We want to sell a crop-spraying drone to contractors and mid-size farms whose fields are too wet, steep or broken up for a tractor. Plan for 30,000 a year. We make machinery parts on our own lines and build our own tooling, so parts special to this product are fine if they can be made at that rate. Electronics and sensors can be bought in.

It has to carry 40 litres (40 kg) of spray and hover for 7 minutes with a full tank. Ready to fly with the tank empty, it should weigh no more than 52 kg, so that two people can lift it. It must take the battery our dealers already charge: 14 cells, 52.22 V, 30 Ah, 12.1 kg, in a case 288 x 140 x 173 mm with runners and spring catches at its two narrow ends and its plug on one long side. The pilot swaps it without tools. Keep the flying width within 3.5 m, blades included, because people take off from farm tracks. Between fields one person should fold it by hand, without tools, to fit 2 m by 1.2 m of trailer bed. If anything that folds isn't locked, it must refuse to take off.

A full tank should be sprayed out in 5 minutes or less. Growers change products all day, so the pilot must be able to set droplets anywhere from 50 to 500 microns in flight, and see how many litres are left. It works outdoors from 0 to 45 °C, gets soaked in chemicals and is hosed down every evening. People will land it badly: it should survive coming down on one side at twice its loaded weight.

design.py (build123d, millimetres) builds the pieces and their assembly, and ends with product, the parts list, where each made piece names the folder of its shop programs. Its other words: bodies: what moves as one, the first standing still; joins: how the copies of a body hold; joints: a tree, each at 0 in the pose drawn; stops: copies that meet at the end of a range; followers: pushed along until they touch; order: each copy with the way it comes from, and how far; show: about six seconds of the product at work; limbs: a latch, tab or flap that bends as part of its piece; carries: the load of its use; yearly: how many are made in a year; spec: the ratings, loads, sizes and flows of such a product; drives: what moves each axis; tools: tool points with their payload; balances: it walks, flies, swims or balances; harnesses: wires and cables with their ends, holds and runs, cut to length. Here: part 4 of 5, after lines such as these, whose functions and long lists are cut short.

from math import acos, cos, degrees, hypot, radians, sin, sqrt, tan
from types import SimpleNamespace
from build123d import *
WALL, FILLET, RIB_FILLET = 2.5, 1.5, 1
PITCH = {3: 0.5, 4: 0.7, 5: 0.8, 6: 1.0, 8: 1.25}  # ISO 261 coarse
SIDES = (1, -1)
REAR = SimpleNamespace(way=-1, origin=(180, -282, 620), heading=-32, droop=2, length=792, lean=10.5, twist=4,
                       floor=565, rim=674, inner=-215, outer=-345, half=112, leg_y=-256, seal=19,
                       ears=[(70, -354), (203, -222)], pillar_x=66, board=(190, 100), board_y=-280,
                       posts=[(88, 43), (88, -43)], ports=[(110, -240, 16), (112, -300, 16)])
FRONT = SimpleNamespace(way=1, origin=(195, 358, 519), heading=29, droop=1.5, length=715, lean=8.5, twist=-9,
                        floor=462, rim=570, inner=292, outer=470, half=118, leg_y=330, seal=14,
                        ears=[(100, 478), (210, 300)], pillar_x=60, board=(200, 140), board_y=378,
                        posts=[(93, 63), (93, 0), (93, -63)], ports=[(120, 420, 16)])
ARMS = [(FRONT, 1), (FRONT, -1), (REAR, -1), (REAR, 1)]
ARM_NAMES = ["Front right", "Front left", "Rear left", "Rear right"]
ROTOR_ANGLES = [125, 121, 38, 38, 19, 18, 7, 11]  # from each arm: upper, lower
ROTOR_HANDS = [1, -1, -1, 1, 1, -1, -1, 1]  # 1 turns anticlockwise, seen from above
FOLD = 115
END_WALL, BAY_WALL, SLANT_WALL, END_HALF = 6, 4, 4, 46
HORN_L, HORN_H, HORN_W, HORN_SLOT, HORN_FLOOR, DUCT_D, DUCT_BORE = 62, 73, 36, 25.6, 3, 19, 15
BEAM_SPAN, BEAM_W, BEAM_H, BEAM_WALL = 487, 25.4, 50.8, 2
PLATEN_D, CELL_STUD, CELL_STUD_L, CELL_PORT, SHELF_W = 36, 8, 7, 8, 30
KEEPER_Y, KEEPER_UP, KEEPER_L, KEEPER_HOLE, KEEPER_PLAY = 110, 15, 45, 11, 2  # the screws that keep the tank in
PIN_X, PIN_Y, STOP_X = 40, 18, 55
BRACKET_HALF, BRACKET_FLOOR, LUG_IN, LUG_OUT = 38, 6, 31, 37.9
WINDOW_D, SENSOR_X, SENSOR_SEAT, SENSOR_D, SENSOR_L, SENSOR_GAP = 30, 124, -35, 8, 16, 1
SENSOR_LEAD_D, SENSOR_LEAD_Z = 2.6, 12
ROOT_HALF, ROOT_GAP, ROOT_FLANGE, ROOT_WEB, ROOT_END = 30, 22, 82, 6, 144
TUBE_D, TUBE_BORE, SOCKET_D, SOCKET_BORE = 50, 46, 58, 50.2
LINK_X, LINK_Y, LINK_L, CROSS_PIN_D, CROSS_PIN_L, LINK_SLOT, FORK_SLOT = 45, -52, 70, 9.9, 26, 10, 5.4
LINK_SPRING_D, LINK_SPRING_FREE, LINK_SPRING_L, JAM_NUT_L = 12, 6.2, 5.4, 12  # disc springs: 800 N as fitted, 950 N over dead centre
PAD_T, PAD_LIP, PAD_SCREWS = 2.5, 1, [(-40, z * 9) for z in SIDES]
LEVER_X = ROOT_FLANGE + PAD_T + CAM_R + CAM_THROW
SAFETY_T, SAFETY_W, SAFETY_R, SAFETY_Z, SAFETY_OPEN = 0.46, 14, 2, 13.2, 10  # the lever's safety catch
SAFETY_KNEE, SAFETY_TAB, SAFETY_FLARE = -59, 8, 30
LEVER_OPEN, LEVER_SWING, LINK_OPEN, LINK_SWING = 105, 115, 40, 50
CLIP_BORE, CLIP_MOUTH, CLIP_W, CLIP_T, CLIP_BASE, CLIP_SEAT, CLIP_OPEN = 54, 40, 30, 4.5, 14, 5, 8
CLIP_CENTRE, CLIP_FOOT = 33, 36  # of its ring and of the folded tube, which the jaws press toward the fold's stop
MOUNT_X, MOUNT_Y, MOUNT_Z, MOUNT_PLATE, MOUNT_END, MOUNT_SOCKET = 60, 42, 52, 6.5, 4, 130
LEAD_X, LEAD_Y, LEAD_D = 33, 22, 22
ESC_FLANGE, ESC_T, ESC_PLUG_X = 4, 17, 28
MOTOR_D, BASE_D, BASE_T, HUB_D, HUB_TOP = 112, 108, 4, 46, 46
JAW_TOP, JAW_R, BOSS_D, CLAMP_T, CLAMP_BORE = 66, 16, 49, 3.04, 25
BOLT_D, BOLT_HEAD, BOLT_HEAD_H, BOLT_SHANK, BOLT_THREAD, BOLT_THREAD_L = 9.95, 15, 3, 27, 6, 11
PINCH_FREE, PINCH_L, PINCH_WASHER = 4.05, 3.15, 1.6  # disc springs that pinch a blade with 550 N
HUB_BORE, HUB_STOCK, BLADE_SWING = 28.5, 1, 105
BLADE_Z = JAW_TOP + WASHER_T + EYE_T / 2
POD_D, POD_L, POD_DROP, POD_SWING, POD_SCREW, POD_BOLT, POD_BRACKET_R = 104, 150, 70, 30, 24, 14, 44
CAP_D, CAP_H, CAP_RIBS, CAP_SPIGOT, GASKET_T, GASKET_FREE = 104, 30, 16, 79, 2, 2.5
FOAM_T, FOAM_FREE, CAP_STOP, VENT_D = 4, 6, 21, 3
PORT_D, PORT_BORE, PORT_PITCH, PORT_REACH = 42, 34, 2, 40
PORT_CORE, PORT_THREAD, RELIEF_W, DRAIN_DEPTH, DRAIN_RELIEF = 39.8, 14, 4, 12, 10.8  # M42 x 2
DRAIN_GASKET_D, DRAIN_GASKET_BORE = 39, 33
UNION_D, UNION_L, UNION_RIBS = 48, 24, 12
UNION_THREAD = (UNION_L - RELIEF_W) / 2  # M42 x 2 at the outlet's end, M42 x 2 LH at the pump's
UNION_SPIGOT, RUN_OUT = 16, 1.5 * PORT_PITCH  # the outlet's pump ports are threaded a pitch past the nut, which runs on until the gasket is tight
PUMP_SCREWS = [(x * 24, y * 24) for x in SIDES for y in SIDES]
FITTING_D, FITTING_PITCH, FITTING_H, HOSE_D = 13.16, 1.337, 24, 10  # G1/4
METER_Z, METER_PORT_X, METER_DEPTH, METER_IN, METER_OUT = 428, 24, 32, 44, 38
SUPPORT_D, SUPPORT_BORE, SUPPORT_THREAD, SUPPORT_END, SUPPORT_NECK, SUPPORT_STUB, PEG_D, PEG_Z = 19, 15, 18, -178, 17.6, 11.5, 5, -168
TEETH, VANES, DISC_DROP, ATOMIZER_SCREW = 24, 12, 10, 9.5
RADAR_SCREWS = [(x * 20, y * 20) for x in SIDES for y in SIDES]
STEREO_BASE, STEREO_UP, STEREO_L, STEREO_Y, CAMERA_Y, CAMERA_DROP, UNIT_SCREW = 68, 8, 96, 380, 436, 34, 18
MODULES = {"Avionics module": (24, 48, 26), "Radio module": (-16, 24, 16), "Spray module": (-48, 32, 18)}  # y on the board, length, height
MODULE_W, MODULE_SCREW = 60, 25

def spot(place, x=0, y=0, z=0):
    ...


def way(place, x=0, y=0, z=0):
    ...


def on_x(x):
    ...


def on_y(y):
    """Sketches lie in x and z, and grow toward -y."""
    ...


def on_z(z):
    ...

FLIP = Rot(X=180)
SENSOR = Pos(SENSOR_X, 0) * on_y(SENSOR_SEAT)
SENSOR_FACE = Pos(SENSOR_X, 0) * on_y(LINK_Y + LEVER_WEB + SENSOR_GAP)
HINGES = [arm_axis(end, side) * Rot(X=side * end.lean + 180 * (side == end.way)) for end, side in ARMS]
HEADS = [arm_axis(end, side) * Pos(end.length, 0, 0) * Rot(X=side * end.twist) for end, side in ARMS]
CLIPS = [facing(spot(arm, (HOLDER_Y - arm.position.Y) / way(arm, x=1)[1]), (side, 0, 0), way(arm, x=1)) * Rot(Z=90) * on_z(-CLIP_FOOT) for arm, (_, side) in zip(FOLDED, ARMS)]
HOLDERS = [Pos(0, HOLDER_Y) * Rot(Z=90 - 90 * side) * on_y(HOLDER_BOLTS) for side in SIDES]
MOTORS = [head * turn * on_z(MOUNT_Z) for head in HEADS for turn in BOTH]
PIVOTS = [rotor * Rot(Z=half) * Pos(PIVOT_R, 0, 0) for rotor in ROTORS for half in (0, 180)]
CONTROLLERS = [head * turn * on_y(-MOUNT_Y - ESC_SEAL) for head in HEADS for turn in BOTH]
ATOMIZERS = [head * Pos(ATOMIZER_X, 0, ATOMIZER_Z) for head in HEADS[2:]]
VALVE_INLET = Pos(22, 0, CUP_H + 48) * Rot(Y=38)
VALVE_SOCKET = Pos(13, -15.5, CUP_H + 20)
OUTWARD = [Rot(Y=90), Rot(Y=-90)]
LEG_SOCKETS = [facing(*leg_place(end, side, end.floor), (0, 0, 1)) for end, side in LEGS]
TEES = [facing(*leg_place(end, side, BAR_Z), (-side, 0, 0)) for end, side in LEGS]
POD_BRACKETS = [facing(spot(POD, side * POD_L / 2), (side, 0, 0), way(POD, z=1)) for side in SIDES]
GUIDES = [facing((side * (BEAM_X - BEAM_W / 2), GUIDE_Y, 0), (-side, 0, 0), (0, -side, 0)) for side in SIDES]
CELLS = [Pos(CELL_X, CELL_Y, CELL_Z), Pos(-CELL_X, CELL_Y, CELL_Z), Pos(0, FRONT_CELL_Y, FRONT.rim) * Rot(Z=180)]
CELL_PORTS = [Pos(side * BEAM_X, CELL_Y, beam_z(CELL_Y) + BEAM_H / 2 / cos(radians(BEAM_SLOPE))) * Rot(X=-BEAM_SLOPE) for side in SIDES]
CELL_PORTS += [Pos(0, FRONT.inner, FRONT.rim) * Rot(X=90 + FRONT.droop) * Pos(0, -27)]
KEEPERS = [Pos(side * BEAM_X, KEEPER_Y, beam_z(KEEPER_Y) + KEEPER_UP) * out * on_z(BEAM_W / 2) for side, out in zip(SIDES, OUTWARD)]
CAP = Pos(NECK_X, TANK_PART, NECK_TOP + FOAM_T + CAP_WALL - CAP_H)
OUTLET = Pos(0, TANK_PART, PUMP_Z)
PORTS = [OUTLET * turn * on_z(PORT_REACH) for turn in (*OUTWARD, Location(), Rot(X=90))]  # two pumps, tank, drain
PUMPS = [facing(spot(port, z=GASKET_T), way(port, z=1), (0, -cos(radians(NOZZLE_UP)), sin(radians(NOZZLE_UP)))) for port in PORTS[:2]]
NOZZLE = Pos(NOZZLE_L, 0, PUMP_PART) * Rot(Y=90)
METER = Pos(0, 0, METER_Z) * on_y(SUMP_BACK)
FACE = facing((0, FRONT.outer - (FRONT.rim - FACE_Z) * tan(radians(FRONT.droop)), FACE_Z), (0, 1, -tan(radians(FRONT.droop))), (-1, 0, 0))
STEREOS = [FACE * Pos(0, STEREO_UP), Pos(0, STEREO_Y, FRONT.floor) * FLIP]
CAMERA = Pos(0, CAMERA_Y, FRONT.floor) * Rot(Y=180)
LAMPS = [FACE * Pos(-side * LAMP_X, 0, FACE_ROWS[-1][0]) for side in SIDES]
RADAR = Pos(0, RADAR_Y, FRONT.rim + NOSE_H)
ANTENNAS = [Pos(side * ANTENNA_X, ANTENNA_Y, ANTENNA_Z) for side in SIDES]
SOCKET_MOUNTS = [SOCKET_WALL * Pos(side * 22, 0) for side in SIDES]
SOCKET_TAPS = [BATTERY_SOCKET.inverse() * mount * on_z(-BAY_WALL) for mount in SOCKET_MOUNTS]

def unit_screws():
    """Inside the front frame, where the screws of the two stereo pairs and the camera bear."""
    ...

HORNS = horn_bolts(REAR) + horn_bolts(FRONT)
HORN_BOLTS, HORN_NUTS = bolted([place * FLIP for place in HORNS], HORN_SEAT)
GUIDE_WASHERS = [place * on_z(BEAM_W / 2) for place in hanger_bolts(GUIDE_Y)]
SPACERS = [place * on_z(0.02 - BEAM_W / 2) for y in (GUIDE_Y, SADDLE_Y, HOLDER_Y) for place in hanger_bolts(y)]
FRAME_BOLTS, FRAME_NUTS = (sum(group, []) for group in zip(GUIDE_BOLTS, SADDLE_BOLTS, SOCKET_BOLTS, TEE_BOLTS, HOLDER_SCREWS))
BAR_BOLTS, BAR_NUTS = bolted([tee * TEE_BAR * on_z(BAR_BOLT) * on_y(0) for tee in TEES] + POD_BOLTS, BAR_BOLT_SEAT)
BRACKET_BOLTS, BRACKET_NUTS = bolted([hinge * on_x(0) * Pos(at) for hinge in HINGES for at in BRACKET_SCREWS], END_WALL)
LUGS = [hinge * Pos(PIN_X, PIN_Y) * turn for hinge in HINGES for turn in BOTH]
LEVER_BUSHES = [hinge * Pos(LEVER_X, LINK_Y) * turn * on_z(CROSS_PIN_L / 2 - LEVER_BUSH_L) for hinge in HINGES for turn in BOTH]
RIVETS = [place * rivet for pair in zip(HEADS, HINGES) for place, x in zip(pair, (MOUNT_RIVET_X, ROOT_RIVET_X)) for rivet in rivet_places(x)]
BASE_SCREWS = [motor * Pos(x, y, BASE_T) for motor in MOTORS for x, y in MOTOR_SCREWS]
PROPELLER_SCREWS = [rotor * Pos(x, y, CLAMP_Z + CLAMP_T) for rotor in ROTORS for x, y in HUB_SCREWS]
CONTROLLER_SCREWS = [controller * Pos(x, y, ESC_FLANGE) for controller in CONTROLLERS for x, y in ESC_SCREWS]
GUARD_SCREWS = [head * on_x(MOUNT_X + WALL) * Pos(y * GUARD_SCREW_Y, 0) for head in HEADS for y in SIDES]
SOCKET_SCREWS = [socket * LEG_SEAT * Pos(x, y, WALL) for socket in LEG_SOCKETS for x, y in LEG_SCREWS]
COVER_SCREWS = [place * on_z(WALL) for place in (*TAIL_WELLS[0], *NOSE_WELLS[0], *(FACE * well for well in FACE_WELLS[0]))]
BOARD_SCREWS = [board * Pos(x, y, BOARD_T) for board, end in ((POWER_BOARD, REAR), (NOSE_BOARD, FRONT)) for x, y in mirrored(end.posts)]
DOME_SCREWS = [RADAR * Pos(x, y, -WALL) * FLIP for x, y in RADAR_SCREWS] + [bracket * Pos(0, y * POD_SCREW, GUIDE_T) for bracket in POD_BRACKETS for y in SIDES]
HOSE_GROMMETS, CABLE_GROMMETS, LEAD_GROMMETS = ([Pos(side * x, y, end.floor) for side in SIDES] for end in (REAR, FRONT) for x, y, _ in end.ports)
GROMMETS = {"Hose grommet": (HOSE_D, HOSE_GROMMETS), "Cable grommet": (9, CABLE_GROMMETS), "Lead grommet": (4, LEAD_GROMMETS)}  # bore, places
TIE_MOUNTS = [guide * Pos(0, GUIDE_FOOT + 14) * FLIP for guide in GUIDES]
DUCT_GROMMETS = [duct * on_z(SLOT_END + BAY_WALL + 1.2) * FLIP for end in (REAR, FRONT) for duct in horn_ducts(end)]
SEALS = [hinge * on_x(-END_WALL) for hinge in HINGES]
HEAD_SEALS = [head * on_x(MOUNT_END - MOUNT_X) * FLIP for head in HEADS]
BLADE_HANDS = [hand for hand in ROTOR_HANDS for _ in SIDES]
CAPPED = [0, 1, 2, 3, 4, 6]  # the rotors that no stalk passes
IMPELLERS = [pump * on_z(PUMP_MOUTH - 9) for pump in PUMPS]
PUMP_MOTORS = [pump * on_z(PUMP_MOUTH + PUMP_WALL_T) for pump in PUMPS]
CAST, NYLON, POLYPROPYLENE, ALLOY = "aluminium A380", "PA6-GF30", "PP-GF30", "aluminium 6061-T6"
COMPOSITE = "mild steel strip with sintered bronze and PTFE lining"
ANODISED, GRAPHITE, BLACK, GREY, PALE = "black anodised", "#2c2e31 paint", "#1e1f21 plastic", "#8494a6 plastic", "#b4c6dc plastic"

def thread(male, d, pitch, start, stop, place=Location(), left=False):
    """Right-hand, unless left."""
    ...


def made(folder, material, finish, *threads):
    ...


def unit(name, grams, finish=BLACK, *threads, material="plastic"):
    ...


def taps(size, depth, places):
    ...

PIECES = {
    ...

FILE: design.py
    "Crossbar": made("crossbar", ALLOY, ANODISED),
    "Foot": made("foot", "rubber EPDM", "black rubber"),
    "Hinge bracket": made("hinge_bracket", CAST, GRAPHITE),
    "Arm holder": made("arm_holder", NYLON, BLACK),
    "Arm clip": made("arm_clip", NYLON, BLACK),
    "Lever pin": made("lever_pin", "stainless steel 304", "stainless steel"),
    "Latch pin": made("latch_pin", "stainless steel 304", "stainless steel"),
    "Latch lever": made("latch_lever", CAST, GRAPHITE),
    "Cam pad": made("cam_pad", "acetal (POM)", BLACK),
    "Safety catch": {**made("safety_catch", "stainless spring steel 301", "stainless steel"), "flexible": True},
    "Arm root": made("arm_root", CAST, GRAPHITE),
    "Arm sleeve": made("arm_sleeve", "rubber EPDM", "black rubber"),
    "Motor mount": made("motor_mount", CAST, GRAPHITE),
    "Head guard": made("head_guard", NYLON, "#2c2e31 plastic"),
    "Motor base": made("motor_base", CAST, GRAPHITE),
    "Motor shaft": made("motor_shaft", "stainless steel 420", "stainless steel"),
    "Motor bell": made("motor_bell", CAST, GRAPHITE),
    "Propeller hub": made("propeller_hub", ALLOY, ANODISED),
    "Blade clamp": made("blade_clamp", "aluminium 7075-T6", ANODISED),
    "Blade bolt": made("blade_bolt", "bolt steel 23MnB4", "zinc steel", thread(True, BOLT_THREAD, PITCH[BOLT_THREAD], -BOLT_SHANK, -BOLT_SHANK - BOLT_THREAD_L)),
    "Blade spar CCW": made("spar_ccw", NYLON, PALE),
    "Blade spar CW": made("spar_cw", NYLON, PALE),
    "Propeller blade CCW": made("blade_ccw", NYLON, PALE),
    "Propeller blade CW": made("blade_cw", NYLON, PALE),
    "Stalk support": made("stalk_support", "stainless steel 420", "stainless steel", thread(True, SUPPORT_THREAD, 1, MOUNT_PLATE, SUPPORT_STUB)),
    "Stalk shell": made("stalk_shell", NYLON, BLACK),
    "Stalk cover": made("stalk_cover", NYLON, BLACK),
    "Atomizer body": made("atomizer_body", POLYPROPYLENE, BLACK),
    "Atomizer disc": made("atomizer_disc", POLYPROPYLENE, "dark grey plastic"),
    "Tank": made("tank", "HDPE", "#f1edf0 plastic"),
    "Tank cap": made("tank_cap", "PP", "#3a3e46 plastic"),
    "Tank outlet": made("tank_outlet", "HDPE", BLACK, *(thread(True, PORT_D, PORT_PITCH, 0, RUN_OUT - spigot, OUTLET.inverse() * PORTS[k]) for k, spigot in ((0, UNION_SPIGOT), (1, UNION_SPIGOT), (3, PORT_THREAD)))),
    "Union nut": made("union_nut", POLYPROPYLENE, BLACK, thread(False, PORT_D, PORT_PITCH, 0, UNION_THREAD), thread(False, PORT_D, PORT_PITCH, UNION_L - UNION_THREAD, UNION_L, left=True)),
    "Drain cap": made("drain_cap", POLYPROPYLENE, BLACK, thread(False, PORT_D, PORT_PITCH, 0, DRAIN_RELIEF)),
    "Pump housing": made("pump_housing", POLYPROPYLENE, BLACK, thread(True, PORT_D, PORT_PITCH, 0, PORT_THREAD - RELIEF_W / 2, left=True)),
    "Pump wall": made("pump_wall", POLYPROPYLENE, BLACK),
    "Impeller": made("impeller", POLYPROPYLENE, "dark grey plastic"),
    "Tail cover": made("tail_cover", "ASA", GREY),
    "Nose cover": made("nose_cover", "ASA", GREY),
    "Tail gasket": made("tail_gasket", "foam", "black rubber"),
    "Nose gasket": made("nose_gasket", "foam", "black rubber"),
    "Controller gasket": made("controller_gasket", "rubber EPDM", "black rubber"),
    "Front cover": made("front_cover", "ASA", GREY),
    "Radar bracket": made("radar_bracket", NYLON, BLACK),
    "Power board": made("power_board", "FR4", "green"),  # both boards are conformally coated
    "Distribution board": made("distribution_board", "FR4", "green"),
    **{name: {"bought": size} for size, names in {  # screws in tapped holes carry a locking patch, and the bearings two seals
        "ISO4762 M3x8": ("Atomizer screw", "Board screw", "Module screw", "Camera screw"), "ISO4762 M3x10": ("Controller screw",),
        "ISO4762 M4x10": ("Leg screw, thread lock", "Guard screw", "Meter screw", "Cover screw", "Radar screw"), "ISO4762 M4x25": ("Pump screw",),
        "ISO4762 M4x35": ("Crossbar bolt", "Hub screw"), "ISO4762 M5x12": ("Motor screw, thread lock",), "ISO7380 M5x16": ("Clip screw",), "ISO4762 M6x20": ("Bracket screw",),
        "ISO7380 M6x45": ("Beam bolt",), "ISO7089 M5": ("Guide washer",), "ISO7380 M3x8": ("Cam pad screw",), f"ISO4017 M8x{KEEPER_L} A2": ("Tank keeper screw",),
        "ISO7380 M5x40": ("Frame bolt",), "ISO10511 M4": ("Crossbar nut",), "ISO7040 M5": ("Frame nut", "Clip nut"), "ISO7040 M6": ("Bracket nut", "Beam nut", "Blade nut"),
        "TAPPING 2.9x13": ("Stalk screw",), f"ISO4762 M5x{LINK_L}": ("Latch link",), "ISO4762 M4x12": ("Socket screw",), "ISO10511 M3": ("Disc nut",),
        "BEARING 6805": ("Bearing outer ring", "Bearing inner ring")}.items() for name in names},
    **{f"{name} arm tube": unit(f"carbon fibre tube {TUBE_D} x {TUBE_BORE}, {end.length - ROOT_FLANGE - MOUNT_X} long, drilled for the {name.lower()} arm",
                                round(0.47 * (end.length - ROOT_FLANGE - MOUNT_X)), "#17191b plastic", material="carbon fibre") for name, (end, _) in zip(ARM_NAMES, ARMS)},
    "Tube rivet": {**unit("closed-end blind rivet ISO 16585 4.8 x 12, stainless", 2.5, "stainless steel", material="stainless steel"), "set": True},
    "Tank insert": unit("closed brass insert M4 for moulded tanks, 12 x 8", 6, "brass", *taps(4, -7.5, [Location()]), material="brass"),
    "Hinge bush": unit("flanged composite bush 12 x 14 x 7, flange 20", 3.33, "tin-plated steel", material=COMPOSITE),
    "Lever bush": unit("composite bush 10 x 12 x 6", 1.5, "tin-plated steel", material=COMPOSITE),
    "Link spring": unit(f"stack of 8 disc springs 12 x 5.2 x 0.6 in nested pairs, free length {LINK_SPRING_FREE}, stainless", 3.5, "stainless steel", material="stainless spring steel 301"),
    "Link jam nut": unit(f"long hexagon nut M5 x {JAM_NUT_L}, stainless", 3.6, "stainless steel", thread(False, 5, PITCH[5], 0, JAM_NUT_L), material="stainless steel"),
    "Circlip": {**unit("shaft circlip DIN 471 25 x 1.2, groove 23.9 x 1.3", 1.9, "blackened steel", material="spring steel"), "flexible": True},
    "Friction washer": unit("PTFE washer 10.2 x 28 x 1", 1.2, "white plastic", material="PTFE"),
    "Blade spring": unit(f"stack of 3 disc springs DIN 2093 B 20 x 10.2 x 0.8, free length {PINCH_FREE}, stainless", 4.4, "stainless steel", material="stainless spring steel 301"),
    "Blade washer": unit("large washer ISO 7093 M6, 18 x 6.4 x 1.6", 2.8, "zinc steel", material="steel"),
    "Hub cap": unit(f"blind rubber grommet for a {CLAMP_BORE} mm hole, 3 mm panel", 2.5, "black rubber", material="rubber EPDM"),
    **{f"{name} {place} grommet": unit(f"split rubber grommet for a {WINDOW_D} mm hole, for {cables}{end.seal} mm cable, {panel} mm panel", panel // 2 + 3, "black rubber", material="rubber EPDM")
       for name, end in (("Front", FRONT), ("Rear", REAR)) for place, cables, panel in (("arm", f"{SENSOR_LEAD_D} and ", END_WALL + BRACKET_FLOOR), ("head", "", MOUNT_END))},
    **{name: unit(f"rubber grommet for a 16 mm hole, 16 x {bore}, 2.5 mm panel", 1, "black rubber", material="rubber EPDM") for name, (bore, _) in GROMMETS.items()},
    "Spacer sleeve": unit("spacer sleeve for M5, 7 x 5.3 x 25.4", 1.1, ANODISED, material="aluminium"),
    "Beam sleeve": unit("press-in spacer sleeve for M6, 12 s7 x 6.4 x 25.4", 5.5, "aluminium", material="aluminium"),
    "Duct grommet": unit(f"split rubber cable bush for a {DUCT_D} mm hole, {DUCT_D} x {DUCT_BORE}", 1.3, "black rubber", material="rubber EPDM"),
    **{name: unit(f"rubber grommet for an {CELL_PORT} mm hole, {CELL_PORT} x {bore}, {panel} mm panel", 0.5, "black rubber", material="rubber EPDM")
       for name, bore, panel in (("Beam grommet", 4.5, BEAM_WALL), ("Cell grommet", 3.4, BAY_WALL))},
    "Rivet nut": {**unit("blind rivet nut M8, flat head, sheet 0.5-3, steel", 6.7, "zinc steel", thread(False, 8, PITCH[8], -8.5, -16.5), material="steel"), "set": True},
    "Impeller spindle": unit("ground alumina ceramic pump shaft 4 x 24", 1.2, "white plastic", material="alumina ceramic"),
    "Impeller bush": unit("carbon graphite plain bush 4 x 9 x 12", 1.1, "dark grey plastic", material="carbon graphite"),
    "Thrust washer": unit("alumina ceramic thrust washer 4.1 x 9 x 1", 0.2, "white plastic", material="alumina ceramic"),
    "Hinge pin": unit("grooved clevis pin 12 h8 x 26, hardened stainless", 28, "stainless steel", material="stainless steel 420"),
    "Hinge pin clip": {**unit("E-clip DIN 6799 8, stainless", 0.8, "stainless steel", material="stainless spring steel 301"), "flexible": True},
    "Vent valve": unit("umbrella valve 20 mm for a 3 mm hole, opens at 3 mbar, FKM", 0.7, "black rubber", material="rubber FKM"),
    "Support nut": unit("lock nut M18x1, 24 across flats, stainless", 8, "stainless steel", thread(False, SUPPORT_THREAD, 1, 0, 4), material="stainless steel"),
    "Tie mount": unit("self-adhesive cable tie mount 19 x 19", 0.8, material="PA6"),
    "Motor stator": unit("frameless brushless outrunner motor 10033, 48 KV, 52 V 4000 W, resin coated", 900, "copper", material="electrical steel and copper"),
    "Motor rotor": unit("frameless brushless outrunner motor 10033, 48 KV, 52 V 4000 W, resin coated", 420, GRAPHITE, material="steel"),
    "Speed controller": unit("brushless speed controller 14S 60 V 120 A, sensorless FOC, PWM and telemetry, potted in a finned case", 350, GRAPHITE, material="aluminium"),
    "Arm lock sensor": unit("short inductive proximity sensor M8x1, 1.5 mm on all metals, IP68, 12 V", 8, "nickel", thread(True, SENSOR_D, 1, 0, -SENSOR_L), material="stainless steel"),
    "Load cell": unit("load cell 50 kg with swivel platen and overload stop, hollow M8 stud, 12 V with amplifier", 45, ANODISED, thread(True, CELL_STUD, PITCH[8], 0, -CELL_STUD_L), material="aluminium"),
    "Atomizer motor": unit("sealed brushless motor 26 x 27 with driver, 52 V 150 W, 15000 rpm", 85, GRAPHITE, *taps(3, 7, [Pos(0, y * ATOMIZER_SCREW, WALL) for y in SIDES]), material="aluminium"),
    "Atomizer motor shaft": unit("sealed brushless motor 26 x 27 with driver, 52 V 150 W, 15000 rpm", 3, "stainless steel", thread(True, 3, PITCH[3], -DISC_DROP, -DISC_DROP - 5), material="stainless steel"),
    "Solenoid valve": unit("solenoid valve 2/2 for liquids, closed at rest, 12 V 4 W, 10 mm push-in inlet", 55),
    "Pump motor": unit("sealed brushless pump motor with driver and coupling magnet, 52 V 150 W, 9000 rpm", 260, GRAPHITE, *taps(4, 11, [Pos(at) for at in PUMP_SCREWS]), material="aluminium"),
    "Pump motor magnet": unit("sealed brushless pump motor with driver and coupling magnet, 52 V 150 W, 9000 rpm", 140, "nickel", material="steel"),
    "Impeller magnet": unit("SmCo coupling ring magnet 38 x 20 x 6, 6 poles, notched, plastic coated", 42, "dark grey plastic", material="samarium cobalt"),
    "Pump O-ring": unit("O-ring 49 x 2, FKM", 0.9, "black rubber", material="rubber FKM"),
    "Drain gasket": unit(f"flat sealing ring {DRAIN_GASKET_D} x {DRAIN_GASKET_BORE} x {GASKET_FREE}, FKM", 1.5, "black rubber", material="rubber FKM"),
    "Cap gasket": unit("closed-cell foam sealing ring 88.5 x 77 x 6, FKM", 3, "black rubber", material="foam"),
    "Strainer": unit("gasket strainer 41 mm, 50 mesh, FKM rim", 7, "dark grey plastic", material="rubber FKM"),
    "Hose fitting": unit("push-in fitting G1/4, 10 mm tube, straight, 10 bar, polypropylene", 9, BLACK, thread(True, FITTING_D, FITTING_PITCH, 0, -7), material="PP"),
    "Flow meter": unit("two-channel electromagnetic flow meter 12 L/min with empty-line sensor, 12 V, CAN", 230),
    "Battery": unit("lithium polymer flight battery 14S 52.22 V 30 Ah in a hard case, with protection board, thermistor, fuse and switch", 12100, "#6f7a86 plastic"),
    "Battery socket": unit("potted blade battery socket 60 V 400 A, 650 A for 30 s, solder tails, two M4 panel inserts", 260, BLACK, *taps(4, -10, SOCKET_TAPS)),
    **{name: unit(kind, grams, ANODISED, *taps(3, 8, [Pos(x * MODULE_SCREW, 0) for x in SIDES]), material="aluminium") for name, kind, grams in (
        ("Avionics module", "flight controller module with IMU, barometer, compass and dual RTK receiver, 12 V 6 W", 110),
        ("Radio module", "radio link module 2.4 and 5.8 GHz, 12 V 5 W", 35), ("Spray module", "spray and weighing controller module, 12 V 2 W", 45))},
    "RTK antenna": unit("helical GNSS RTK antenna 36 mm, M12x1 stud", 30, GREY, thread(True, 12, 1, 0, -9)),
    "Sensor nut": unit("lock nut M8x1, 13 across flats", 3, "nickel", thread(False, SENSOR_D, 1, 0, 4), material="brass"),
    "Antenna nut": unit("panel nut M12x1, 17 across flats", 4, "nickel", thread(False, 12, 1, 0, 4), material="brass"),
    "Front radar": unit("rotating phased-array radar 24 GHz with motor and encoder, upright, 12 V 12 W", 380, GREY, *taps(4, 10, [Pos(at) for at in RADAR_SCREWS])),
    "Front radar array": unit("rotating phased-array radar 24 GHz with motor and encoder, upright, 12 V 12 W", 90, "green plastic"),
    "Rear radar": unit("rotating phased-array radar 24 GHz with motor and encoder, lying, 12 V 12 W", 400, "#93a9c0 plastic",
                       *taps(4, -7.5, [face * Pos(0, y * POD_SCREW) for face in (on_z(0), on_z(-POD_L) * FLIP) for y in SIDES])),
    "Rear radar array": unit("rotating phased-array radar 24 GHz with motor and encoder, lying, 12 V 12 W", 110, "green plastic"),
    "Stereo camera": unit("sealed stereo camera pair, 90 x 106 degrees, 12 V 3 W", 110, BLACK, *taps(3, 8, [Pos(x * UNIT_SCREW, 0) for x in SIDES])),
    "Camera gimbal": unit("FPV camera on a tilt gimbal with motor and encoder, 12 V 4 W", 60, BLACK, *taps(3, 8, [Pos(x * UNIT_SCREW, 0) for x in SIDES])),
    "Camera": unit("FPV camera on a tilt gimbal with motor and encoder, 12 V 4 W", 55, "dark grey plastic"),
    "Lamp": unit("snap-in LED lamp 24 mm, 12 V 3 W", 14, "white plastic"),
}
BODIES, JOINS, JOINTS, LIMBS, FOLLOWERS, STOPS, DRIVES, ORDER = {"airframe": ["Rear frame-1"]}, [], [], [], [], [], [], []
WORLD = Location()


def of(piece, number=0, each=1):
    """The copies of a piece that belong to one of several like groups."""
    return [f"{piece}-{number * each + k + 1}" for k in range(each)]


def copy(piece, number):
    return f"{piece}-{number + 1}"


def kit(number, counts):
    return [name for piece, each in counts.items() for name in of(piece, number, each)]


def put(names, place=None, travel=30, **more):
    """A step of the assembly: the copies come down a place's Z."""
    step = {"put": [names] if isinstance(names, str) else names, **more}
    return step if place is None else {**step, "from": way(place, z=1), "travel": travel}


def fit(piece, places, first=0, count=None, travel=25):
    """Steps for a run of a piece's copies; those that come the same way go in together."""
    steps = {}
    for k in range(first, first + (count or len(places) - first)):
        steps.setdefault(tuple(round(v, 3) + 0 for v in way(places[k], z=1)), put([], places[k], travel))["put"].append(copy(piece, k))
    return list(steps.values())


def group(name, steps, place, travel):
    return [{"group": name, "steps": steps}, put("@" + name, place, travel)]


def frame_bolts(first, count):
    return fit("Frame bolt", FRAME_BOLTS, first, count, 42) + fit("Frame nut", FRAME_NUTS, first, count, 14)


def bar_bolts(first, count):
    return fit("Crossbar bolt", BAR_BOLTS, first, count, 37) + fit("Crossbar nut", BAR_NUTS, first, count, 12)


def hinge_joint(name, on, copies, place, motor=None, **more):
    """A body on a hinge about a place's Z; motor: its fixed and moving copy, rated and peak N m, rpm."""
    BODIES[name] = copies
    JOINTS.append({"name": name, "type": "hinge", "on": on, "moves": name, "at": spot(place), "axis": way(place, z=1), **more})
    if motor:
        DRIVES.append({"joint": name, "by": list(motor[:2]), "rated": motor[2], "peak": motor[3], "speed": 6 * motor[4], "brake": False})


ARM_JOINTS = [f"{name.lower()} arm" for name in ARM_NAMES]
ROTOR_JOINTS = [f"{name.lower()} {level} rotor" for name in ARM_NAMES for level in ("upper", "lower")]
BLADE_JOINTS = [rotor.replace("rotor", f"blade {k}") for rotor in ROTOR_JOINTS for k in (1, 2)]
LEVER_JOINTS, LINK_JOINTS, CATCHES = ([f"{name.lower()} latch {part}" for name in ARM_NAMES] for part in ("lever", "link", "catch"))
BLADE_COPIES = [copy("Propeller blade " + ("CCW" if hand > 0 else "CW"), BLADE_HANDS[:k].count(hand)) for k, hand in enumerate(BLADE_HANDS)]
TUBES = [f"{name} arm tube-1" for name in ARM_NAMES]
ARM_GROMMETS, HEAD_GROMMETS = (of(f"Front {place} grommet", 0, 2) + of(f"Rear {place} grommet", 0, 2) for place in ("arm", "head"))
PARK_SWING = [-5, 9, 5, -9, 0, 50, 0, -50]  # from hubs square across the arms, so that the folded blades pass each other
PARKED = {name: 90 + PARK_SWING[k] - ROTOR_ANGLES[k] * SIDES[k % 2] for k, name in enumerate(ROTOR_JOINTS)}
BLADES_FOLDED = {name: 90 * SIDES[k % 2] for k, name in enumerate(BLADE_JOINTS)}
LEVERS_OPEN, LINKS_OPEN = dict.fromkeys(LEVER_JOINTS, LEVER_OPEN), dict.fromkeys(LINK_JOINTS, LINK_OPEN)
FRONT_FOLDED, REAR_FOLDED = dict.fromkeys(ARM_JOINTS[:2], FOLD), dict.fromkeys(ARM_JOINTS[2:], FOLD)


def build_airframe():
    ducts = [place * FLIP for place in DUCT_GROMMETS]
    ORDER.extend([put("Rear frame-1"), *fit("Duct grommet", ducts, 0, 2, 9)])
    for k, beam in enumerate(of("Side beam", 0, 2)):
        sleeves = [copy("Beam sleeve", n) for n, place in enumerate(HORNS) if place.position.X * SIDES[k] > 0]
        steps = [put(beam), put(sleeves, OUTWARD[k]), put(copy("Rivet nut", k), OUTWARD[k]), put(copy("Beam grommet", k), CELL_PORTS[k], 10)]
        ORDER.extend(group(f"beam {k + 1}", steps, WORLD, 80))
        JOINS.extend([*([sleeve, beam, "press"] for sleeve in sleeves), [copy("Rivet nut", k), beam, "stake"], [copy("Beam grommet", k), beam, "snap"]])
    ORDER.extend([put("Front frame-1", FLIP, 80), *fit("Beam bolt", HORN_BOLTS, travel=47), *fit("Beam nut", HORN_NUTS, travel=14), *fit("Duct grommet", ducts, 2, 2, 9),
                  put("Cell grommet-1", CELL_PORTS[2], 10), *fit("Spacer sleeve", SPACERS, travel=30), *fit("Battery guide", GUIDES), *fit("Guide washer", GUIDE_WASHERS), *frame_bolts(0, 4),
                  *fit("Tie mount", TIE_MOUNTS)])
    JOINS.extend([copy("Duct grommet", k), f"{frame} frame-1", "press"] for k, frame in enumerate(("Rear", "Rear", "Front", "Front")))
    JOINS.extend([copy("Tie mount", k), copy("Battery guide", k), "glue"] for k in range(2))
    for name, (_, places) in GROMMETS.items():
        ORDER.extend(fit(name, [place * FLIP for place in places], travel=10))
        JOINS.extend([copy(name, k), "Front frame-1" if name == "Lead grommet" else "Rear frame-1", "snap"] for k in range(len(places)))
    for k, holder in enumerate(HOLDERS):
        ORDER.extend([put(copy("Arm holder", k), OUTWARD[k]), put(of("Frame nut", 8 + k, 2), holder, 18), *fit("Frame bolt", FRAME_BOLTS, 16 + 2 * k, 2, 42)])
        for n in (k, 3 - k):
            ORDER.extend([put(copy("Arm clip", n), CLIPS[n]), put(copy("Clip nut", n), holder), put(copy("Clip screw", n), CLIPS[n], 60)])
    ORDER.extend([*fit("Load cell bracket", OUTWARD, travel=40), *frame_bolts(4, 4), *fit("Load cell", CELLS)])
    for k, side in enumerate(("Right", "Left")):
        hoop = f"{side} landing hoop-1"
        steps = [put(hoop), put(of("Foot", k, 2), along=hoop), *fit("Leg socket", LEG_SOCKETS, 2 * k, 2, 60), *frame_bolts(8 + 2 * k, 2)]
        ORDER.extend(group(f"{side.lower()} landing gear", steps, FLIP, 30) + fit("Leg screw, thread lock", SOCKET_SCREWS, 8 * k, 8))
        JOINS.extend([foot, hoop, "press"] for foot in of("Foot", k, 2))
    radar = [put("Crossbar-1"), put("Radar bracket-1", POD_BRACKETS[0], 120), *bar_bolts(4, 1), put(["Rear radar-1", "Rear radar array-1"], POD_BRACKETS[1]),
             put("Radar bracket-2", POD_BRACKETS[1], 120), *bar_bolts(5, 1), *fit("Radar screw", DOME_SCREWS, 4)]
    for k in range(2):
        near, far = TEES[k] * on_y(0), TEES[k] * on_y(0) * FLIP
        ORDER.append(put([copy("Tee shell", k), copy("Tee cap", k + 2)], far))
        ORDER.extend([put("Crossbar-2", near)] if k else group("rear radar", radar, near, 30))
        ORDER.extend([put([copy("Tee cap", k), copy("Tee shell", k + 2)], near), *frame_bolts(12 + k, 1), *frame_bolts(14 + k, 1), *bar_bolts(k, 1), *bar_bolts(k + 2, 1)])
    hinge_joint("rear radar scan", "airframe", ["Rear radar array-1"], POD_BRACKETS[0] * on_z(-24), ("Rear radar-1", "Rear radar array-1", 0.02, 0.05, 900))


def build_arm(k):
    hinge, head, tube, name, rear = HINGES[k], HEADS[k], TUBES[k], ARM_JOINTS[k], ARMS[k][0] is REAR
    bracket, root, mount, lever, cam_pad, catch = (copy(piece, k) for piece in ("Hinge bracket", "Arm root", "Motor mount", "Latch lever", "Cam pad", "Safety catch"))
    outward, sleeves = hinge * on_x(0), of("Arm sleeve", k - 2) * rear
    ORDER.extend(group(f"{name} bracket", [put(bracket), *fit("Hinge bush", [lug * FLIP for lug in LUGS], 2 * k, 2, 10)], outward, 30))
    ORDER.extend([*fit("Bracket screw", BRACKET_BOLTS, 4 * k, 4, 70), *fit("Bracket nut", BRACKET_NUTS, 4 * k, 4, 9)])
    rivets = [put(copy("Tube rivet", n), RIVETS[n], 20) for n in range(4 * k, 4 * k + 4)]
    steps = [put(mount), put(tube, outward * FLIP, 80), *rivets[:2],
             *(put(sleeve, outward * FLIP, REAR.length) for sleeve in sleeves), put(root, outward * FLIP, 70), *rivets[2:], put(cam_pad, outward, 15),
             put(of("Cam pad screw", k, 2), outward, 15), *(put(copy(piece, k), hinge * SENSOR) for piece in ("Arm lock sensor", "Safety catch", "Sensor nut"))]
    ORDER.extend(group(name, steps, outward, 40) + fit("Hinge pin", LUGS, 2 * k, 2, 28) + [put(of("Hinge pin clip", k, 2), hinge * on_y(0) * FLIP)])
    steps = [put(lever), *fit("Lever bush", LEVER_BUSHES, 2 * k, 2, 10), put(copy("Lever pin", k), hinge)]
    ORDER.extend([put(copy("Latch pin", k), hinge), put(copy("Link jam nut", k), hinge * SENSOR),
                  {"group": f"{name} latch", "steps": steps}, put(f"@{name} latch", path=[[2 * PAD_LIP * v for v in way(hinge, x=1)], [40 * v for v in way(hinge, y=-1)]]),
                  put(copy("Link spring", k), hinge * SENSOR), put(copy("Latch link", k), outward, LINK_L + 1)])
    JOINS.extend([[tube, root, "glue"], [tube, mount, "glue"], [ARM_GROMMETS[k], bracket, "snap"], [HEAD_GROMMETS[k], mount, "snap"],
                  *([bush, bracket, "press"] for bush in of("Hinge bush", k, 2)), *([bush, lever, "press"] for bush in of("Lever bush", k, 2)),
                  *([sleeve, tube, "glue"] for sleeve in sleeves)])
    JOINS.extend([*pair, "clamp"] for pair in zip(of("Hinge pin clip", k, 2), of("Hinge pin", k, 2)))
    hinge_joint(LINK_JOINTS[k], "airframe", [copy(piece, k) for piece in ("Latch pin", "Latch link", "Link jam nut", "Link spring", "Lever pin")], hinge * Pos(LINK_X, LINK_Y) * FLIP,
                range=[0, LINK_SWING], after={LEVER_JOINTS[k]: LEVER_OPEN}, holds_by="hand")  # shut, the lips of the cam pad keep it
    hinge_joint(LEVER_JOINTS[k], LINK_JOINTS[k], [lever, *of("Lever bush", k, 2)], hinge * Pos(LEVER_X, LINK_Y) * FLIP,
                range=[0, LEVER_SWING], holds_by=[catch, lever], after={CATCHES[k]: SAFETY_OPEN})
    bend = SENSOR_SEAT - SAFETY_T - SAFETY_R
    LIMBS.append({"name": CATCHES[k], "of": catch, "box": [[SENSOR_X - SAFETY_W, SAFETY_KNEE - SAFETY_TAB, SAFETY_Z - 1], [SENSOR_X + SAFETY_W, bend, SAFETY_Z + SAFETY_TAB]],
                  "at": spot(hinge, SENSOR_X, bend, SAFETY_Z + SAFETY_T / 2), "axis": way(hinge, x=-1), "range": [0, SAFETY_OPEN]})
    for n, side in enumerate(SIDES):
        jaw, clip = f"{name} clip jaw {n + 1}", copy("Arm clip", k)
        left, right = sorted(side * x for x in (CLIP_BASE / 2 + 1, CLIP_BORE))
        LIMBS.append({"name": jaw, "of": clip, "box": [[left, -CLIP_W, 0], [right, CLIP_W, CLIP_CENTRE + CLIP_BORE]],
                      "at": spot(CLIPS[k], side * (CLIP_BASE / 2 + 1), 0, CLIP_T), "axis": way(CLIPS[k], y=side), "range": [0, CLIP_OPEN]})
        FOLLOWERS.append({"joint": jaw, "between": [jaw, tube], "toward": -1})
    carried = kit(k, {"Hinge pin": 2, "Hinge pin clip": 2, "Tube rivet": 4, "Head guard": 1, "Guard screw": 2, "Speed controller": 2, "Controller screw": 8,
                      "Motor base": 2, "Motor screw, thread lock": 8, "Motor stator": 2, "Bearing outer ring": 4, "Controller gasket": 2,
                      "Cam pad": 1, "Cam pad screw": 2, "Arm lock sensor": 1, "Safety catch": 1, "Sensor nut": 1})
    hinge_joint(name, "airframe", [root, tube, mount, HEAD_GROMMETS[k], *sleeves, *carried], hinge * Pos(PIN_X, PIN_Y), range=[0, FOLD], holds_by=[lever, cam_pad],
                after={**PARKED, **BLADES_FOLDED, **LEVERS_OPEN, **LINKS_OPEN, **(FRONT_FOLDED if rear else {})})  # folded, its clip holds it
    STOPS.extend([{"joint": name, "at": 0, "between": [root, bracket]}, {"joint": name, "at": FOLD, "between": [root, bracket]},
                  {"joint": LEVER_JOINTS[k], "at": 0, "between": [lever, root]}])


def build_motor(k):
    up, down = MOTORS[k], MOTORS[k] * FLIP
    base, stator, shaft, bell, magnets = (copy(f"Motor {piece}", k) for piece in ("base", "stator", "shaft", "bell", "rotor"))
    bearings = [list(rings) for rings in zip(of("Bearing outer ring", k, 2), of("Bearing inner ring", k, 2))]
    rotor = group(f"bell {k + 1}", [put(bell), put(shaft, up, 60), put(magnets, down, 50)], up, 60)
    steps = [put(base), put(bearings[0], down, 14), put(bearings[1], up, 10), put(stator, up, 40), *rotor, put(copy("Circlip", k), down, 8)]
    ORDER.extend(group(f"motor {k + 1}", steps, up, 30) + fit("Motor screw, thread lock", BASE_SCREWS, 4 * k, 4, 70))
    JOINS.extend([[stator, base, "glue"], [shaft, bell, "press"], [magnets, bell, "glue"], *([outer, base, "press"] for outer, _ in bearings),
                  *([inner, shaft, "press"] for _, inner in bearings)])  # the inner rings sit on a js5 seat, between bell and circlip
    turning = kit(k, {"Bearing inner ring": 2, "Circlip": 1, "Propeller hub": 1, "Blade clamp": 1, "Hub screw": 4, "Friction washer": 4,
                      "Blade bolt": 2, "Blade spring": 2, "Blade washer": 2, "Blade nut": 2})
    hinge_joint(ROTOR_JOINTS[k], ARM_JOINTS[k // 2], [shaft, bell, magnets, *turning], up * on_z(HUB_TOP / 2), (stator, magnets, 15, 19, 2500))

def build_propeller(k):
    up, washers, blades = MOTORS[k], of("Friction washer", k, 4), []
    for n, name in enumerate(BLADE_COPIES[2 * k:2 * k + 2], 2 * k):
        spar = name.replace("Propeller blade", "Blade spar")
        blades += group(BLADE_JOINTS[n], [put(spar), put(name, up)], up, 35)
        JOINS.append([name, spar, "overmould"])
        hinge_joint(BLADE_JOINTS[n], ROTOR_JOINTS[k], [name, spar], PIVOTS[n] * on_z(BLADE_Z), range=[-BLADE_SWING, BLADE_SWING], holds_by=[copy("Friction washer", 2 * n), name])
    steps = [put(copy("Propeller hub", k)), put(of("Blade bolt", k, 2), up * FLIP, 45), put(washers[::2], up, 35), *blades, put(washers[1::2], up), put(copy("Blade clamp", k), up),
             *(put(of(f"Blade {piece}", k, 2), up) for piece in ("spring", "washer", "nut"))]
    ORDER.extend(group(f"propeller {k + 1}", steps, up, 75) + fit("Hub screw", PROPELLER_SCREWS, 4 * k, 4, 40))
    if k in CAPPED:
        cap = copy("Hub cap", CAPPED.index(k))
        ORDER.append(put(cap, up, 10))
        JOINS.append([cap, copy("Blade clamp", k), "snap"])
        BODIES[ROTOR_JOINTS[k]].append(cap)


def build_stalk(k):
    head, name = HEADS[k + 2], ("left atomizer", "right atomizer")[k]
    body, motor, shaft, spinner = (copy(f"Atomizer {piece}", k) for piece in ("body", "motor", "motor shaft", "disc"))
    valve, side = copy("Solenoid valve", k), head * on_y(0)
    steps = [put(body), put([motor, shaft], head, 45), put(of("Atomizer screw", k, 2), head * FLIP), put(spinner, head * FLIP), put(copy("Disc nut", k), head * FLIP), put(valve, head)]
    ORDER.extend([put(copy("Stalk shell", k), side * FLIP, 45), *group(name, steps, side, 50),
                  put(copy("Stalk cover", k), side, 45), put(of("Stalk screw", k, 4), side)])
    JOINS.extend([[spinner, shaft, "press"], [valve, body, "press"]])  # a nut keeps the disc on; the valve plugs in on its own O-ring, under a rib of the shells
    BODIES[ARM_JOINTS[k + 2]] += [body, motor, valve, *kit(k, {"Stalk support": 1, "Support nut": 1, "Stalk shell": 1, "Stalk cover": 1, "Stalk screw": 4, "Atomizer screw": 2})]
    hinge_joint(name, ARM_JOINTS[k + 2], [shaft, spinner, copy("Disc nut", k)], ATOMIZERS[k] * on_z(10), (motor, shaft, 0.09, 0.2, 15000))


def build_tank():
    drain = PORTS[3]
    steps = [put("Tank-1"), put(of("Tank insert", 0, 4), METER), put("Tank outlet-1", FLIP), put("Drain gasket-1", drain), put("Drain cap-1", drain),
             put("Flow meter-1", METER), put(of("Meter screw", 0, 4), METER, 45)]
    for k, (pump, name) in enumerate(zip(PUMPS, ("right pump", "left pump"))):
        wall, spindle, impeller, follower, motor, driver = kit(k, dict.fromkeys(("Pump wall", "Impeller spindle", "Impeller", "Impeller magnet", "Pump motor", "Pump motor magnet"), 1))
        wet, bush, thrust = pump * FLIP, copy("Impeller bush", k), of("Thrust washer", k, 2)
        parts = [put(spindle), put(wall, pump), put(copy("Pump O-ring", k), wet), put(thrust[1], wet),
                 *group(f"{name} wheel", [put(follower), put(impeller, wet), put(bush, pump)], wet, 30), put(thrust[0], wet),
                 put(copy("Pump housing", k), wet), put([motor, driver], pump), put(of("Pump screw", k, 4), wet), put(copy("Hose fitting", k), pump * NOZZLE)]
        # The nut is caught a quarter turn on the port and takes the strainer in its groove; then it alone is turned, with the pump held at its angle
        steps += [put(copy("Union nut", k), pump, 15), put(copy("Strainer", k), pump, 45), *group(name, parts, pump, 15)]
        JOINS.extend([[wall, spindle, "overmould"], [impeller, follower, "overmould"], [bush, impeller, "press"]])
        hinge_joint(name, "airframe", [driver], PUMP_MOTORS[k] * on_z(44), (motor, driver, 0.16, 0.3, 9000))
        hinge_joint(name.replace("pump", "impeller"), "airframe", [impeller, follower, bush], IMPELLERS[k])  # not free: the motor's magnet drags it round through the wall
    steps += [{"group": "cap", "steps": [put("Tank cap-1"), put("Cap gasket-1", FLIP), put("Vent valve-1", FLIP)]}, put("@cap", WORLD, turn={"at": spot(CAP), "axis": [0, 0, 1], "angle": 90})]
    ORDER.extend(group("tank", steps, WORLD, 500) + fit("Tank keeper screw", KEEPERS, travel=KEEPER_L + 2))
    hinge_joint("tank cap", "airframe", ["Tank cap-1", "Cap gasket-1", "Vent valve-1"], CAP, range=[0, 180 - 2 * CAP_STOP], holds_by=["Cap gasket-1", "Tank-1"])  # lifts off at a quarter turn
    STOPS.extend({"joint": "tank cap", "at": at, "between": ["Tank cap-1", "Tank-1"]} for at in (0, 180 - 2 * CAP_STOP))
    JOINS.append(["Vent valve-1", "Tank cap-1", "snap"])
    JOINS.extend([["Tank outlet-1", "Tank-1", "weld"], ["Cap gasket-1", "Tank cap-1", "press"], *(["Tank-1", cell, "rests"] for cell in of("Load cell", 0, 3))])
    JOINS.extend([insert, "Tank-1", "press"] for insert in of("Tank insert", 0, 4))  # knurled, and laid into the mould


def build_electrics():
    modules = [f"{name}-1" for name in MODULES]
    ORDER.extend([*fit("Stereo camera", STEREOS), put(["Camera gimbal-1", "Camera-1"], CAMERA), *fit("Camera screw", unit_screws())])
    ORDER.extend(group("power board", [put("Power board-1"), put("Battery socket-1", WORLD)], WORLD, 120))
    ORDER.extend(group("distribution board", [put("Distribution board-1"), put(modules, WORLD), put(of("Module screw", 0, 6), FLIP)], WORLD, 120))
    ORDER.extend(fit("Socket screw", SOCKET_MOUNTS) + fit("Board screw", BOARD_SCREWS))
    JOINS.append(["Battery socket-1", "Power board-1", "solder"])
    hinge_joint("camera tilt", "airframe", ["Camera-1"], CAMERA * on_z(CAMERA_DROP) * on_x(0), ("Camera gimbal-1", "Camera-1", 0.03, 0.06, 20), range=[0, 90])


def close_covers():
    front = [put("Front cover-1"), *fit("Lamp", LAMPS)]
    nose = [put("Nose cover-1"), put(["Front radar-1", "Front radar array-1"], WORLD), *fit("Radar screw", DOME_SCREWS, 0, 4)]
    tail = [put("Tail cover-1"), *fit("RTK antenna", ANTENNAS), put(of("Antenna nut", 0, 2), FLIP)]
    ORDER.append(put(["Tail gasket-1", "Nose gasket-1"], WORLD))
    for name, steps, place, first, count in (("front cover", front, FACE, 12, 2), ("nose cover", nose, WORLD, 6, 6), ("tail cover", tail, WORLD, 0, 6)):
        ORDER.extend(group(name, steps, place, 130) + fit("Cover screw", COVER_SCREWS, first, count, 60))
    JOINS.extend([lamp, "Front cover-1", "snap"] for lamp in of("Lamp", 0, 2))
    JOINS.extend(["Battery-1", guide, "snap"] for guide in of("Battery guide", 0, 2))  # sprung latches, which its handle draws back
    hinge_joint("front radar scan", "airframe", ["Front radar array-1"], RADAR * on_z(34), ("Front radar-1", "Front radar array-1", 0.02, 0.05, 900))


build_airframe()
for number in range(len(ARMS)):
    build_arm(number)
build_electrics()
for number, head in enumerate(HEADS[2:]):
    ORDER += [put(copy("Stalk support", number), head * FLIP), put(copy("Support nut", number), head, 12)]
for number in range(len(MOTORS)):
    build_motor(number)
for number, head in enumerate(HEADS):
    ORDER += [put(ARM_GROMMETS[number], SEALS[number] * FLIP, 16), put(HEAD_GROMMETS[number], HEAD_SEALS[number] * FLIP, 12)]  # split, so they go round the finished loom
    ORDER += fit("Controller gasket", CONTROLLERS, 2 * number, 2) + fit("Speed controller", CONTROLLERS, 2 * number, 2) + fit("Controller screw", CONTROLLER_SCREWS, 8 * number, 8)
    ORDER += [put(copy("Head guard", number), head * on_x(0)), *fit("Guard screw", GUARD_SCREWS, 2 * number, 2, 50)]
for number in range(len(MOTORS)):
    build_propeller(number)
for number in range(len(ATOMIZERS)):
    build_stalk(number)
close_covers()
build_tank()
ORDER.append(put("Battery-1", WORLD, 220))

SPRAYING = {**{name: PARKED[name] + 720 * hand * SIDES[k % 2] for k, (name, hand) in enumerate(zip(ROTOR_JOINTS, ROTOR_HANDS))},
            "left atomizer": 1440, "right atomizer": -1440, **dict.fromkeys(("right pump", "right impeller", "left pump", "left impeller"), 1080),
            "front radar scan": 720, "rear radar scan": 720, "camera tilt": 60}


# Sockets, wires and hoses

CUTS = {  # free length of each run
    **dict.fromkeys(("Front right arm loom", "Front left arm loom"), [710, 145, 180, 93, 106, 175, 93, 106]),
    **dict.fromkeys(("Rear left arm loom", "Rear right arm loom"), [755, 130, 175, 93, 106, 175, 93, 106, 135, 112, 260, 270, 81, 110, 135]),
    **{f"{name} lock sensor lead": [60, 106, 140 if end is FRONT else 120] for name, (end, _) in zip(ARM_NAMES, ARMS)},
    **{f"Motor {k + 1} leads": [70] for k in range(len(MOTORS))},
    "Right feed": [168, 358, 115, 135, 130, 58, 155, 230, 150, 155, 145, 155, 160],
    "Left feed": [168, 358, 115, 135, 130, 58, 155, 235, 140, 145, 145, 145, 150],
    "Front load cell lead": [42, 140],
    "Right belly loom": [90, 76, 225, 235, 36, 125, 145, 175],
    **dict.fromkeys(("Right pump hose", "Left pump hose"), [118]),
    "Left belly loom": [90, 76, 250, 235, 140],
    "Front radar lead": [180],
    **{f"Aerial {k + 1}": [175, 45] for k in range(4)},
    "Gimbal lead": [110, 105],
    "Lower camera lead": [100, 110],
    "Right lamp lead": [85, 50],
    "Left lamp and camera loom": [85, 50, 35, 90],
}
VOLTS, ROTOR_AMPS, PHASE_AMPS, PEAK_AMPS = 52.22, 31, 39, 77  # a rotor's feed and phases in loaded hover; its feed at full thrust, for seconds
ATOMIZER_AMPS = 2.9  # at its motor's 150 W
BUS, SPRAY_BUS = ["GND", "CANH", "CANL"], ["GND", "CANH_2", "CANL_2"]


def throttles(arm):
    """Each speed controller has a command and a telemetry line of its own."""
    return [net for k in (2 * arm - 1, 2 * arm) for net in ("GND", f"PWM_{k}", f"TLM_{k}")]


TRUNKS = [[*bus, *(net for net in throttles(arm) if net != "GND"), f"LOCK_{arm}", f"CELL_{cell}", f"VALVE_{hand}"] for bus, arm, cell, hand in ((BUS, 4, 1, "R"), (SPRAY_BUS, 3, 2, "L"))]


def socket_pair(number, kind, x, y, right, left=None):
    """A socket on the right of a board and the next one on its left: kind, place of pin 1, nets."""
    half = {"PH": 1, "XH": 1.25}.get(kind, 0) * (len(right) - 1)
    return {f"J{number}": (kind, (x - half, y), right), f"J{number + 1}": (kind, (-x - half, y), left or right)}


POWER_SOCKETS = {
    **socket_pair(2, "XT90", 34, -2, ["GND", "VBAT"]), **socket_pair(4, "XT90", 34, -18, ["GND", "VBAT"]),
    **socket_pair(6, "stud", 56, 41, ["VBAT"]), **socket_pair(8, "stud", 56, 23, ["GND"]), **socket_pair(10, "PH", 76, -17, throttles(4), throttles(3)),
    **socket_pair(12, "XH", 76, -29, *([f"SPRAY_{hand}", *SPRAY_BUS, "+12V_TAIL", f"COIL_{hand}"] for hand in "RL")),
    **socket_pair(14, "XH", 72, 2, *([f"PUMP_{hand}", *SPRAY_BUS] for hand in "RL")), **socket_pair(16, "PH", 76, -8, ["+12V_TAIL", *BUS], ["+12V_TAIL", *SPRAY_BUS]),
    **socket_pair(18, "PH", 84, 11, *(["+12V_TAIL", "GND", f"LOCK_{k}"] for k in (4, 3))),
    **socket_pair(20, "XH", 68, 12, *(["+12V_TAIL", "GND", f"CELL_{k}"] for k in (1, 2))), "J22": ("PH", (-9, 6), TRUNKS[0]), "J23": ("PH", (-9, -6), TRUNKS[1])}
NOSE_SOCKETS = {
    **socket_pair(2, "XT90", 46, -4, ["GND", "VBAT"]), **socket_pair(4, "XT90", 46, -22, ["GND", "VBAT"]),
    **socket_pair(6, "stud", 46, -60, ["VBAT"]), **socket_pair(8, "stud", 46, -42, ["GND"]), **socket_pair(10, "PH", 78, -18, throttles(1), throttles(2)),
    **socket_pair(12, "PH", 66, 60, ["+12V_NOSE", "LAMP_LOW"]), **socket_pair(16, "PH", 44, 60, ["+12V_NOSE", *BUS]),
    **socket_pair(18, "PH", 82, -8, *(["+12V_NOSE", "GND", f"LOCK_{k}"] for k in (1, 2))),
    "J20": ("XH", (40, 12), ["+12V_NOSE", "GND", "CELL_3"]), **socket_pair(22, "PH", 75, -30, *TRUNKS)}


# Rails
#   VBAT       battery, 52 V, 260 A in loaded hover and 630 A for seconds; its own switch and fuse cut every drive. Power board, and by two AWG6 pairs the distribution board
#   PUMP_R, L and SPRAY_R, L   VBAT behind a 4 A fuse each
#   +12V_TAIL  75 V converter on the power board, 4 A, behind a 1.5 A fuse like the other two: valves, rear radar, flow meter, rear load cells and lock sensors
#   +12V_NOSE  converter on the distribution board, 4 A: lamps, front radar, gimbal, front load cell and lock sensors
#   +12V_CORE  second converter there, 4 A; it and +12V_NOSE feed +12V_SAFE by a diode each
#   +12V_SAFE  avionics, radio and spray modules, and through the avionics the stereo cameras
# Loads, their drivers and their cables
#   rotors     a speed controller each, with its own screened command line: arm looms, trunks and motor leads. They have no brake and no encoder; the stop button is on the remote
#   atomizers  driver in the motor, spray bus; valves: low-side switches on the power board, set by the spray module: rear arm looms
#   pumps      driver in the motor, spray bus, like the flow meter: belly looms. This CAN bus is the spray module's own, at 125 kbit/s
#   battery, radars, gimbal and spray module share the avionics' CAN bus
#   lock sensors to the avionics: their own leads; load cells to the spray module: feeds and the front one's own lead; from the tail by the trunks
#   RTK antennas: coax in the feeds; radio: four aerials under the nose cover; front radar, gimbal, cameras and lamps: their own leads
HARNESSES, BOARDS_IN = [], f"Board screw-{len(BOARD_SCREWS)}"
COLOURS = {"GND": "black", "VBAT": "red", "+12V": "orange", "CANH": "yellow", "CANL": "green", "SPRAY": "red", "PUMP": "red", "LOCK": "white", "PWM": "white", "CELL": "grey"}
TO_ARM, TO_BODY = on_x(0), on_x(0) * FLIP


def socket(end, number, side=1):
    """A socket of the board in one end of the airframe; the left one of a pair has the next number."""
    return {"board": "Power board-1" if end is REAR else "Distribution board-1", "ref": f"J{number + (side < 0)}", "out": [0, 0, 1], "fitted_in_place": True, "keyed": "by label and length"}


def nets_of(end):
    return (POWER_SOCKETS if end["board"] == "Power board-1" else NOSE_SOCKETS)[end["ref"]][2]


def colour(net):
    return COLOURS.get(net.split("_")[0], "blue")


def port(on, by, place, **more):
    """An end on a bought unit; it comes out along the place's Z."""
    return {"on": on, "by": by, "at": spot(place), "out": way(place, z=1), "row": way(place, x=1), **more}


def hold(place, **how):
    return {"at": spot(place), "along": way(place, z=1), **how}


def cable(kind, d, start, stop, nets, amps, first=0):
    return {"kind": kind, "d": d, "from": start, "to": stop, "cores": [[net, str(first + pin), str(pin), colour(net), amps if pin < 3 else 0.05] for pin, net in enumerate(nets, 1)]}


def harness(name, after, ends, holds, runs, **lines):
    """runs: from, the points it is led by, to, and more words; their free lengths stand in CUTS."""
    lengths = CUTS.get(name, [0] * len(runs))
    runs = [{"via": [start, length, *points, stop], **dict(*more)} for (start, points, stop, *more), length in zip(runs, lengths)]
    HARNESSES.append({"name": name, "after": after, "ends": ends, "holds": holds, "runs": runs, **lines})


def lead(name, board, unit, amps, holds, runs):
    """A sensor's own cable to its socket."""
    nets = nets_of(board)
    harness(name, BOARDS_IN, {"board": board, "unit": unit}, holds, runs, cables=[cable(f"{len(nets)}x0.14 cable", 3.4, "board", "unit", nets, amps)])


def wire_arm(k):
    """The loom is made and tested whole: its plugs pass the windows before the split grommets go in."""
    (end, side), hinge, head = ARMS[k], HINGES[k], HEADS[k]
    seal, laid = {"by": ARM_GROMMETS[k], "after": ARM_GROMMETS[k]}, f"@motor {len(MOTORS)}"
    ends = {"lock": socket(end, 18, side), "sensor": port(copy("Arm lock sensor", k), "lead", hinge * SENSOR_FACE * on_z(-SENSOR_L) * FLIP)}
    holds = {"root": hold(hinge * on_z(SENSOR_LEAD_Z) * TO_ARM, **seal), "mouth": hold(hinge * Rot(X=45) * on_z(19) * on_x(ROOT_FLANGE - 3), by="glue", on=copy("Arm root", k))}
    harness(f"{ARM_NAMES[k]} lock sensor lead", laid, ends, holds, [("sensor", [spot(hinge, SENSOR_X - 12, -9, 5)], "mouth"), ("mouth", [], "root"), ("lock", [], "root")],
            cables=[cable("3x0.08 robot cable", SENSOR_LEAD_D, "lock", "sensor", nets_of(ends["lock"]), 0.02)])

    ends, wires, cables = {"command": socket(end, 10, side)}, [], []
    holds = {"root": hold(hinge * TO_ARM, **seal), "head": hold(HEAD_SEALS[k] * on_z(MOUNT_END / 2) * FLIP, by=HEAD_GROMMETS[k], after=HEAD_GROMMETS[k])}
    runs = [("root", [spot(hinge, ROOT_FLANGE), spot(head, -MOUNT_SOCKET)], "head"), ("command", [], "root")]
    for n, level in enumerate(("upper", "lower")):
        controller, block = copy("Speed controller", 2 * k + n), CONTROLLERS[2 * k + n] * Pos(ESC_PLUG_X, 0, -7) * TO_BODY
        ends |= {f"{level}_feed": {**socket(end, 2 + 2 * n, side), "by": "XT90", "fitted_in_place": False}, f"{level}_power": port(controller, "XT90", block * Pos(-20, 0), keyed="by label"),
                 f"{level}_command": port(controller, "JST PH 3", block, keyed="by label")}
        runs += [(f"{level}_feed", [], "root"), ("head", [], f"{level}_power"), ("head", [], f"{level}_command")]
        wires += [[net, f"{level}_feed.{pin}", f"{level}_power.{pin}", f"AWG10 silicone {colour(net)}", ROTOR_AMPS] for pin, net in enumerate(("GND", "VBAT"), 1)]
        cables.append(cable("3x0.08 screened robot cable", 2.9, "command", f"{level}_command", throttles(k + 1)[3 * n:3 * n + 3], 0.05, 3 * n))
    if end is REAR:
        atomizer, valve, number = ATOMIZERS[k - 2], copy("Solenoid valve", k - 2), side < 0
        ends |= {"spray": socket(end, 12, side), "meter": port("Flow meter-1", "fitting", METER * Pos(side * METER_PORT_X, METER_OUT, METER_DEPTH + 8), after="@tank"),
                 "inlet": port(valve, "fitting", atomizer * VALVE_INLET), "coil": port(valve, "M5 2", atomizer * VALVE_SOCKET),
                 "spinner": port(copy("Atomizer motor", k - 2), "M8 4", atomizer * Pos(-7, 0, WALL + 27) * Rot(Z=90))}
        holds |= {"floor": hold(HOSE_GROMMETS[number] * on_z(WALL / 2), by=copy("Hose grommet", number)), "stalk": hold(head * Pos(-22, 0, -228) * Rot(Y=35))}
        runs += [("spray", [], "root"), ("floor", [], "root"), ("meter", [[side * 60, -170, 466]], "floor"),
                 ("head", [spot(head, -14, 0, -10), *(spot(head, z=z) for z in (-38, -110, SUPPORT_END - 6))], "stalk", {"cover": "braid"}), ("stalk", [], "inlet"),
                 ("stalk", [spot(head, -66, -15, -272)], "coil"), ("stalk", [spot(head, -84, 0, -284)], "spinner")]
        far = [f"spinner.{pin}" for pin in (1, 2, 3, 4)] + ["coil.1", "coil.2"]
        sizes = 2 * [(22, ATOMIZER_AMPS)] + 2 * [(24, 0.05)] + 2 * [(26, 0.33)]
        wires += [[net, f"spray.{pin}", to, f"AWG{gauge} silicone {colour(net)}", amps] for pin, (net, to, (gauge, amps)) in enumerate(zip(nets_of(ends["spray"]), far, sizes), 1)]
        cables.append({"kind": "black PU hose", "d": HOSE_D, "from": "meter", "to": "inlet"})
    harness(f"{ARM_NAMES[k]} arm loom", laid, ends, holds, runs, wires=wires, cables=cables)


def wire_motor(k):
    ends = {"motor": port(copy("Motor stator", k), "lead", MOTORS[k] * Pos(-LEAD_X, -LEAD_Y, 0.5) * FLIP * Rot(Z=90), pitch=6.4),
            "controller": port(copy("Speed controller", k), "bullet", CONTROLLERS[k] * Pos(ESC_PLUG_X, 22, -7) * TO_BODY, pitch=9, amps=150, mm2=10)}
    harness(f"Motor {k + 1} leads", f"@motor {k + 1}", ends, {}, [("motor", [], "controller")],
            wires=[[f"{phase}{k + 1}", f"motor.{pin}", f"controller.{pin}", f"AWG8 silicone {shade}", PHASE_AMPS] for pin, (phase, shade) in enumerate(zip("UVW", ("blue", "yellow", "orange")), 1)])
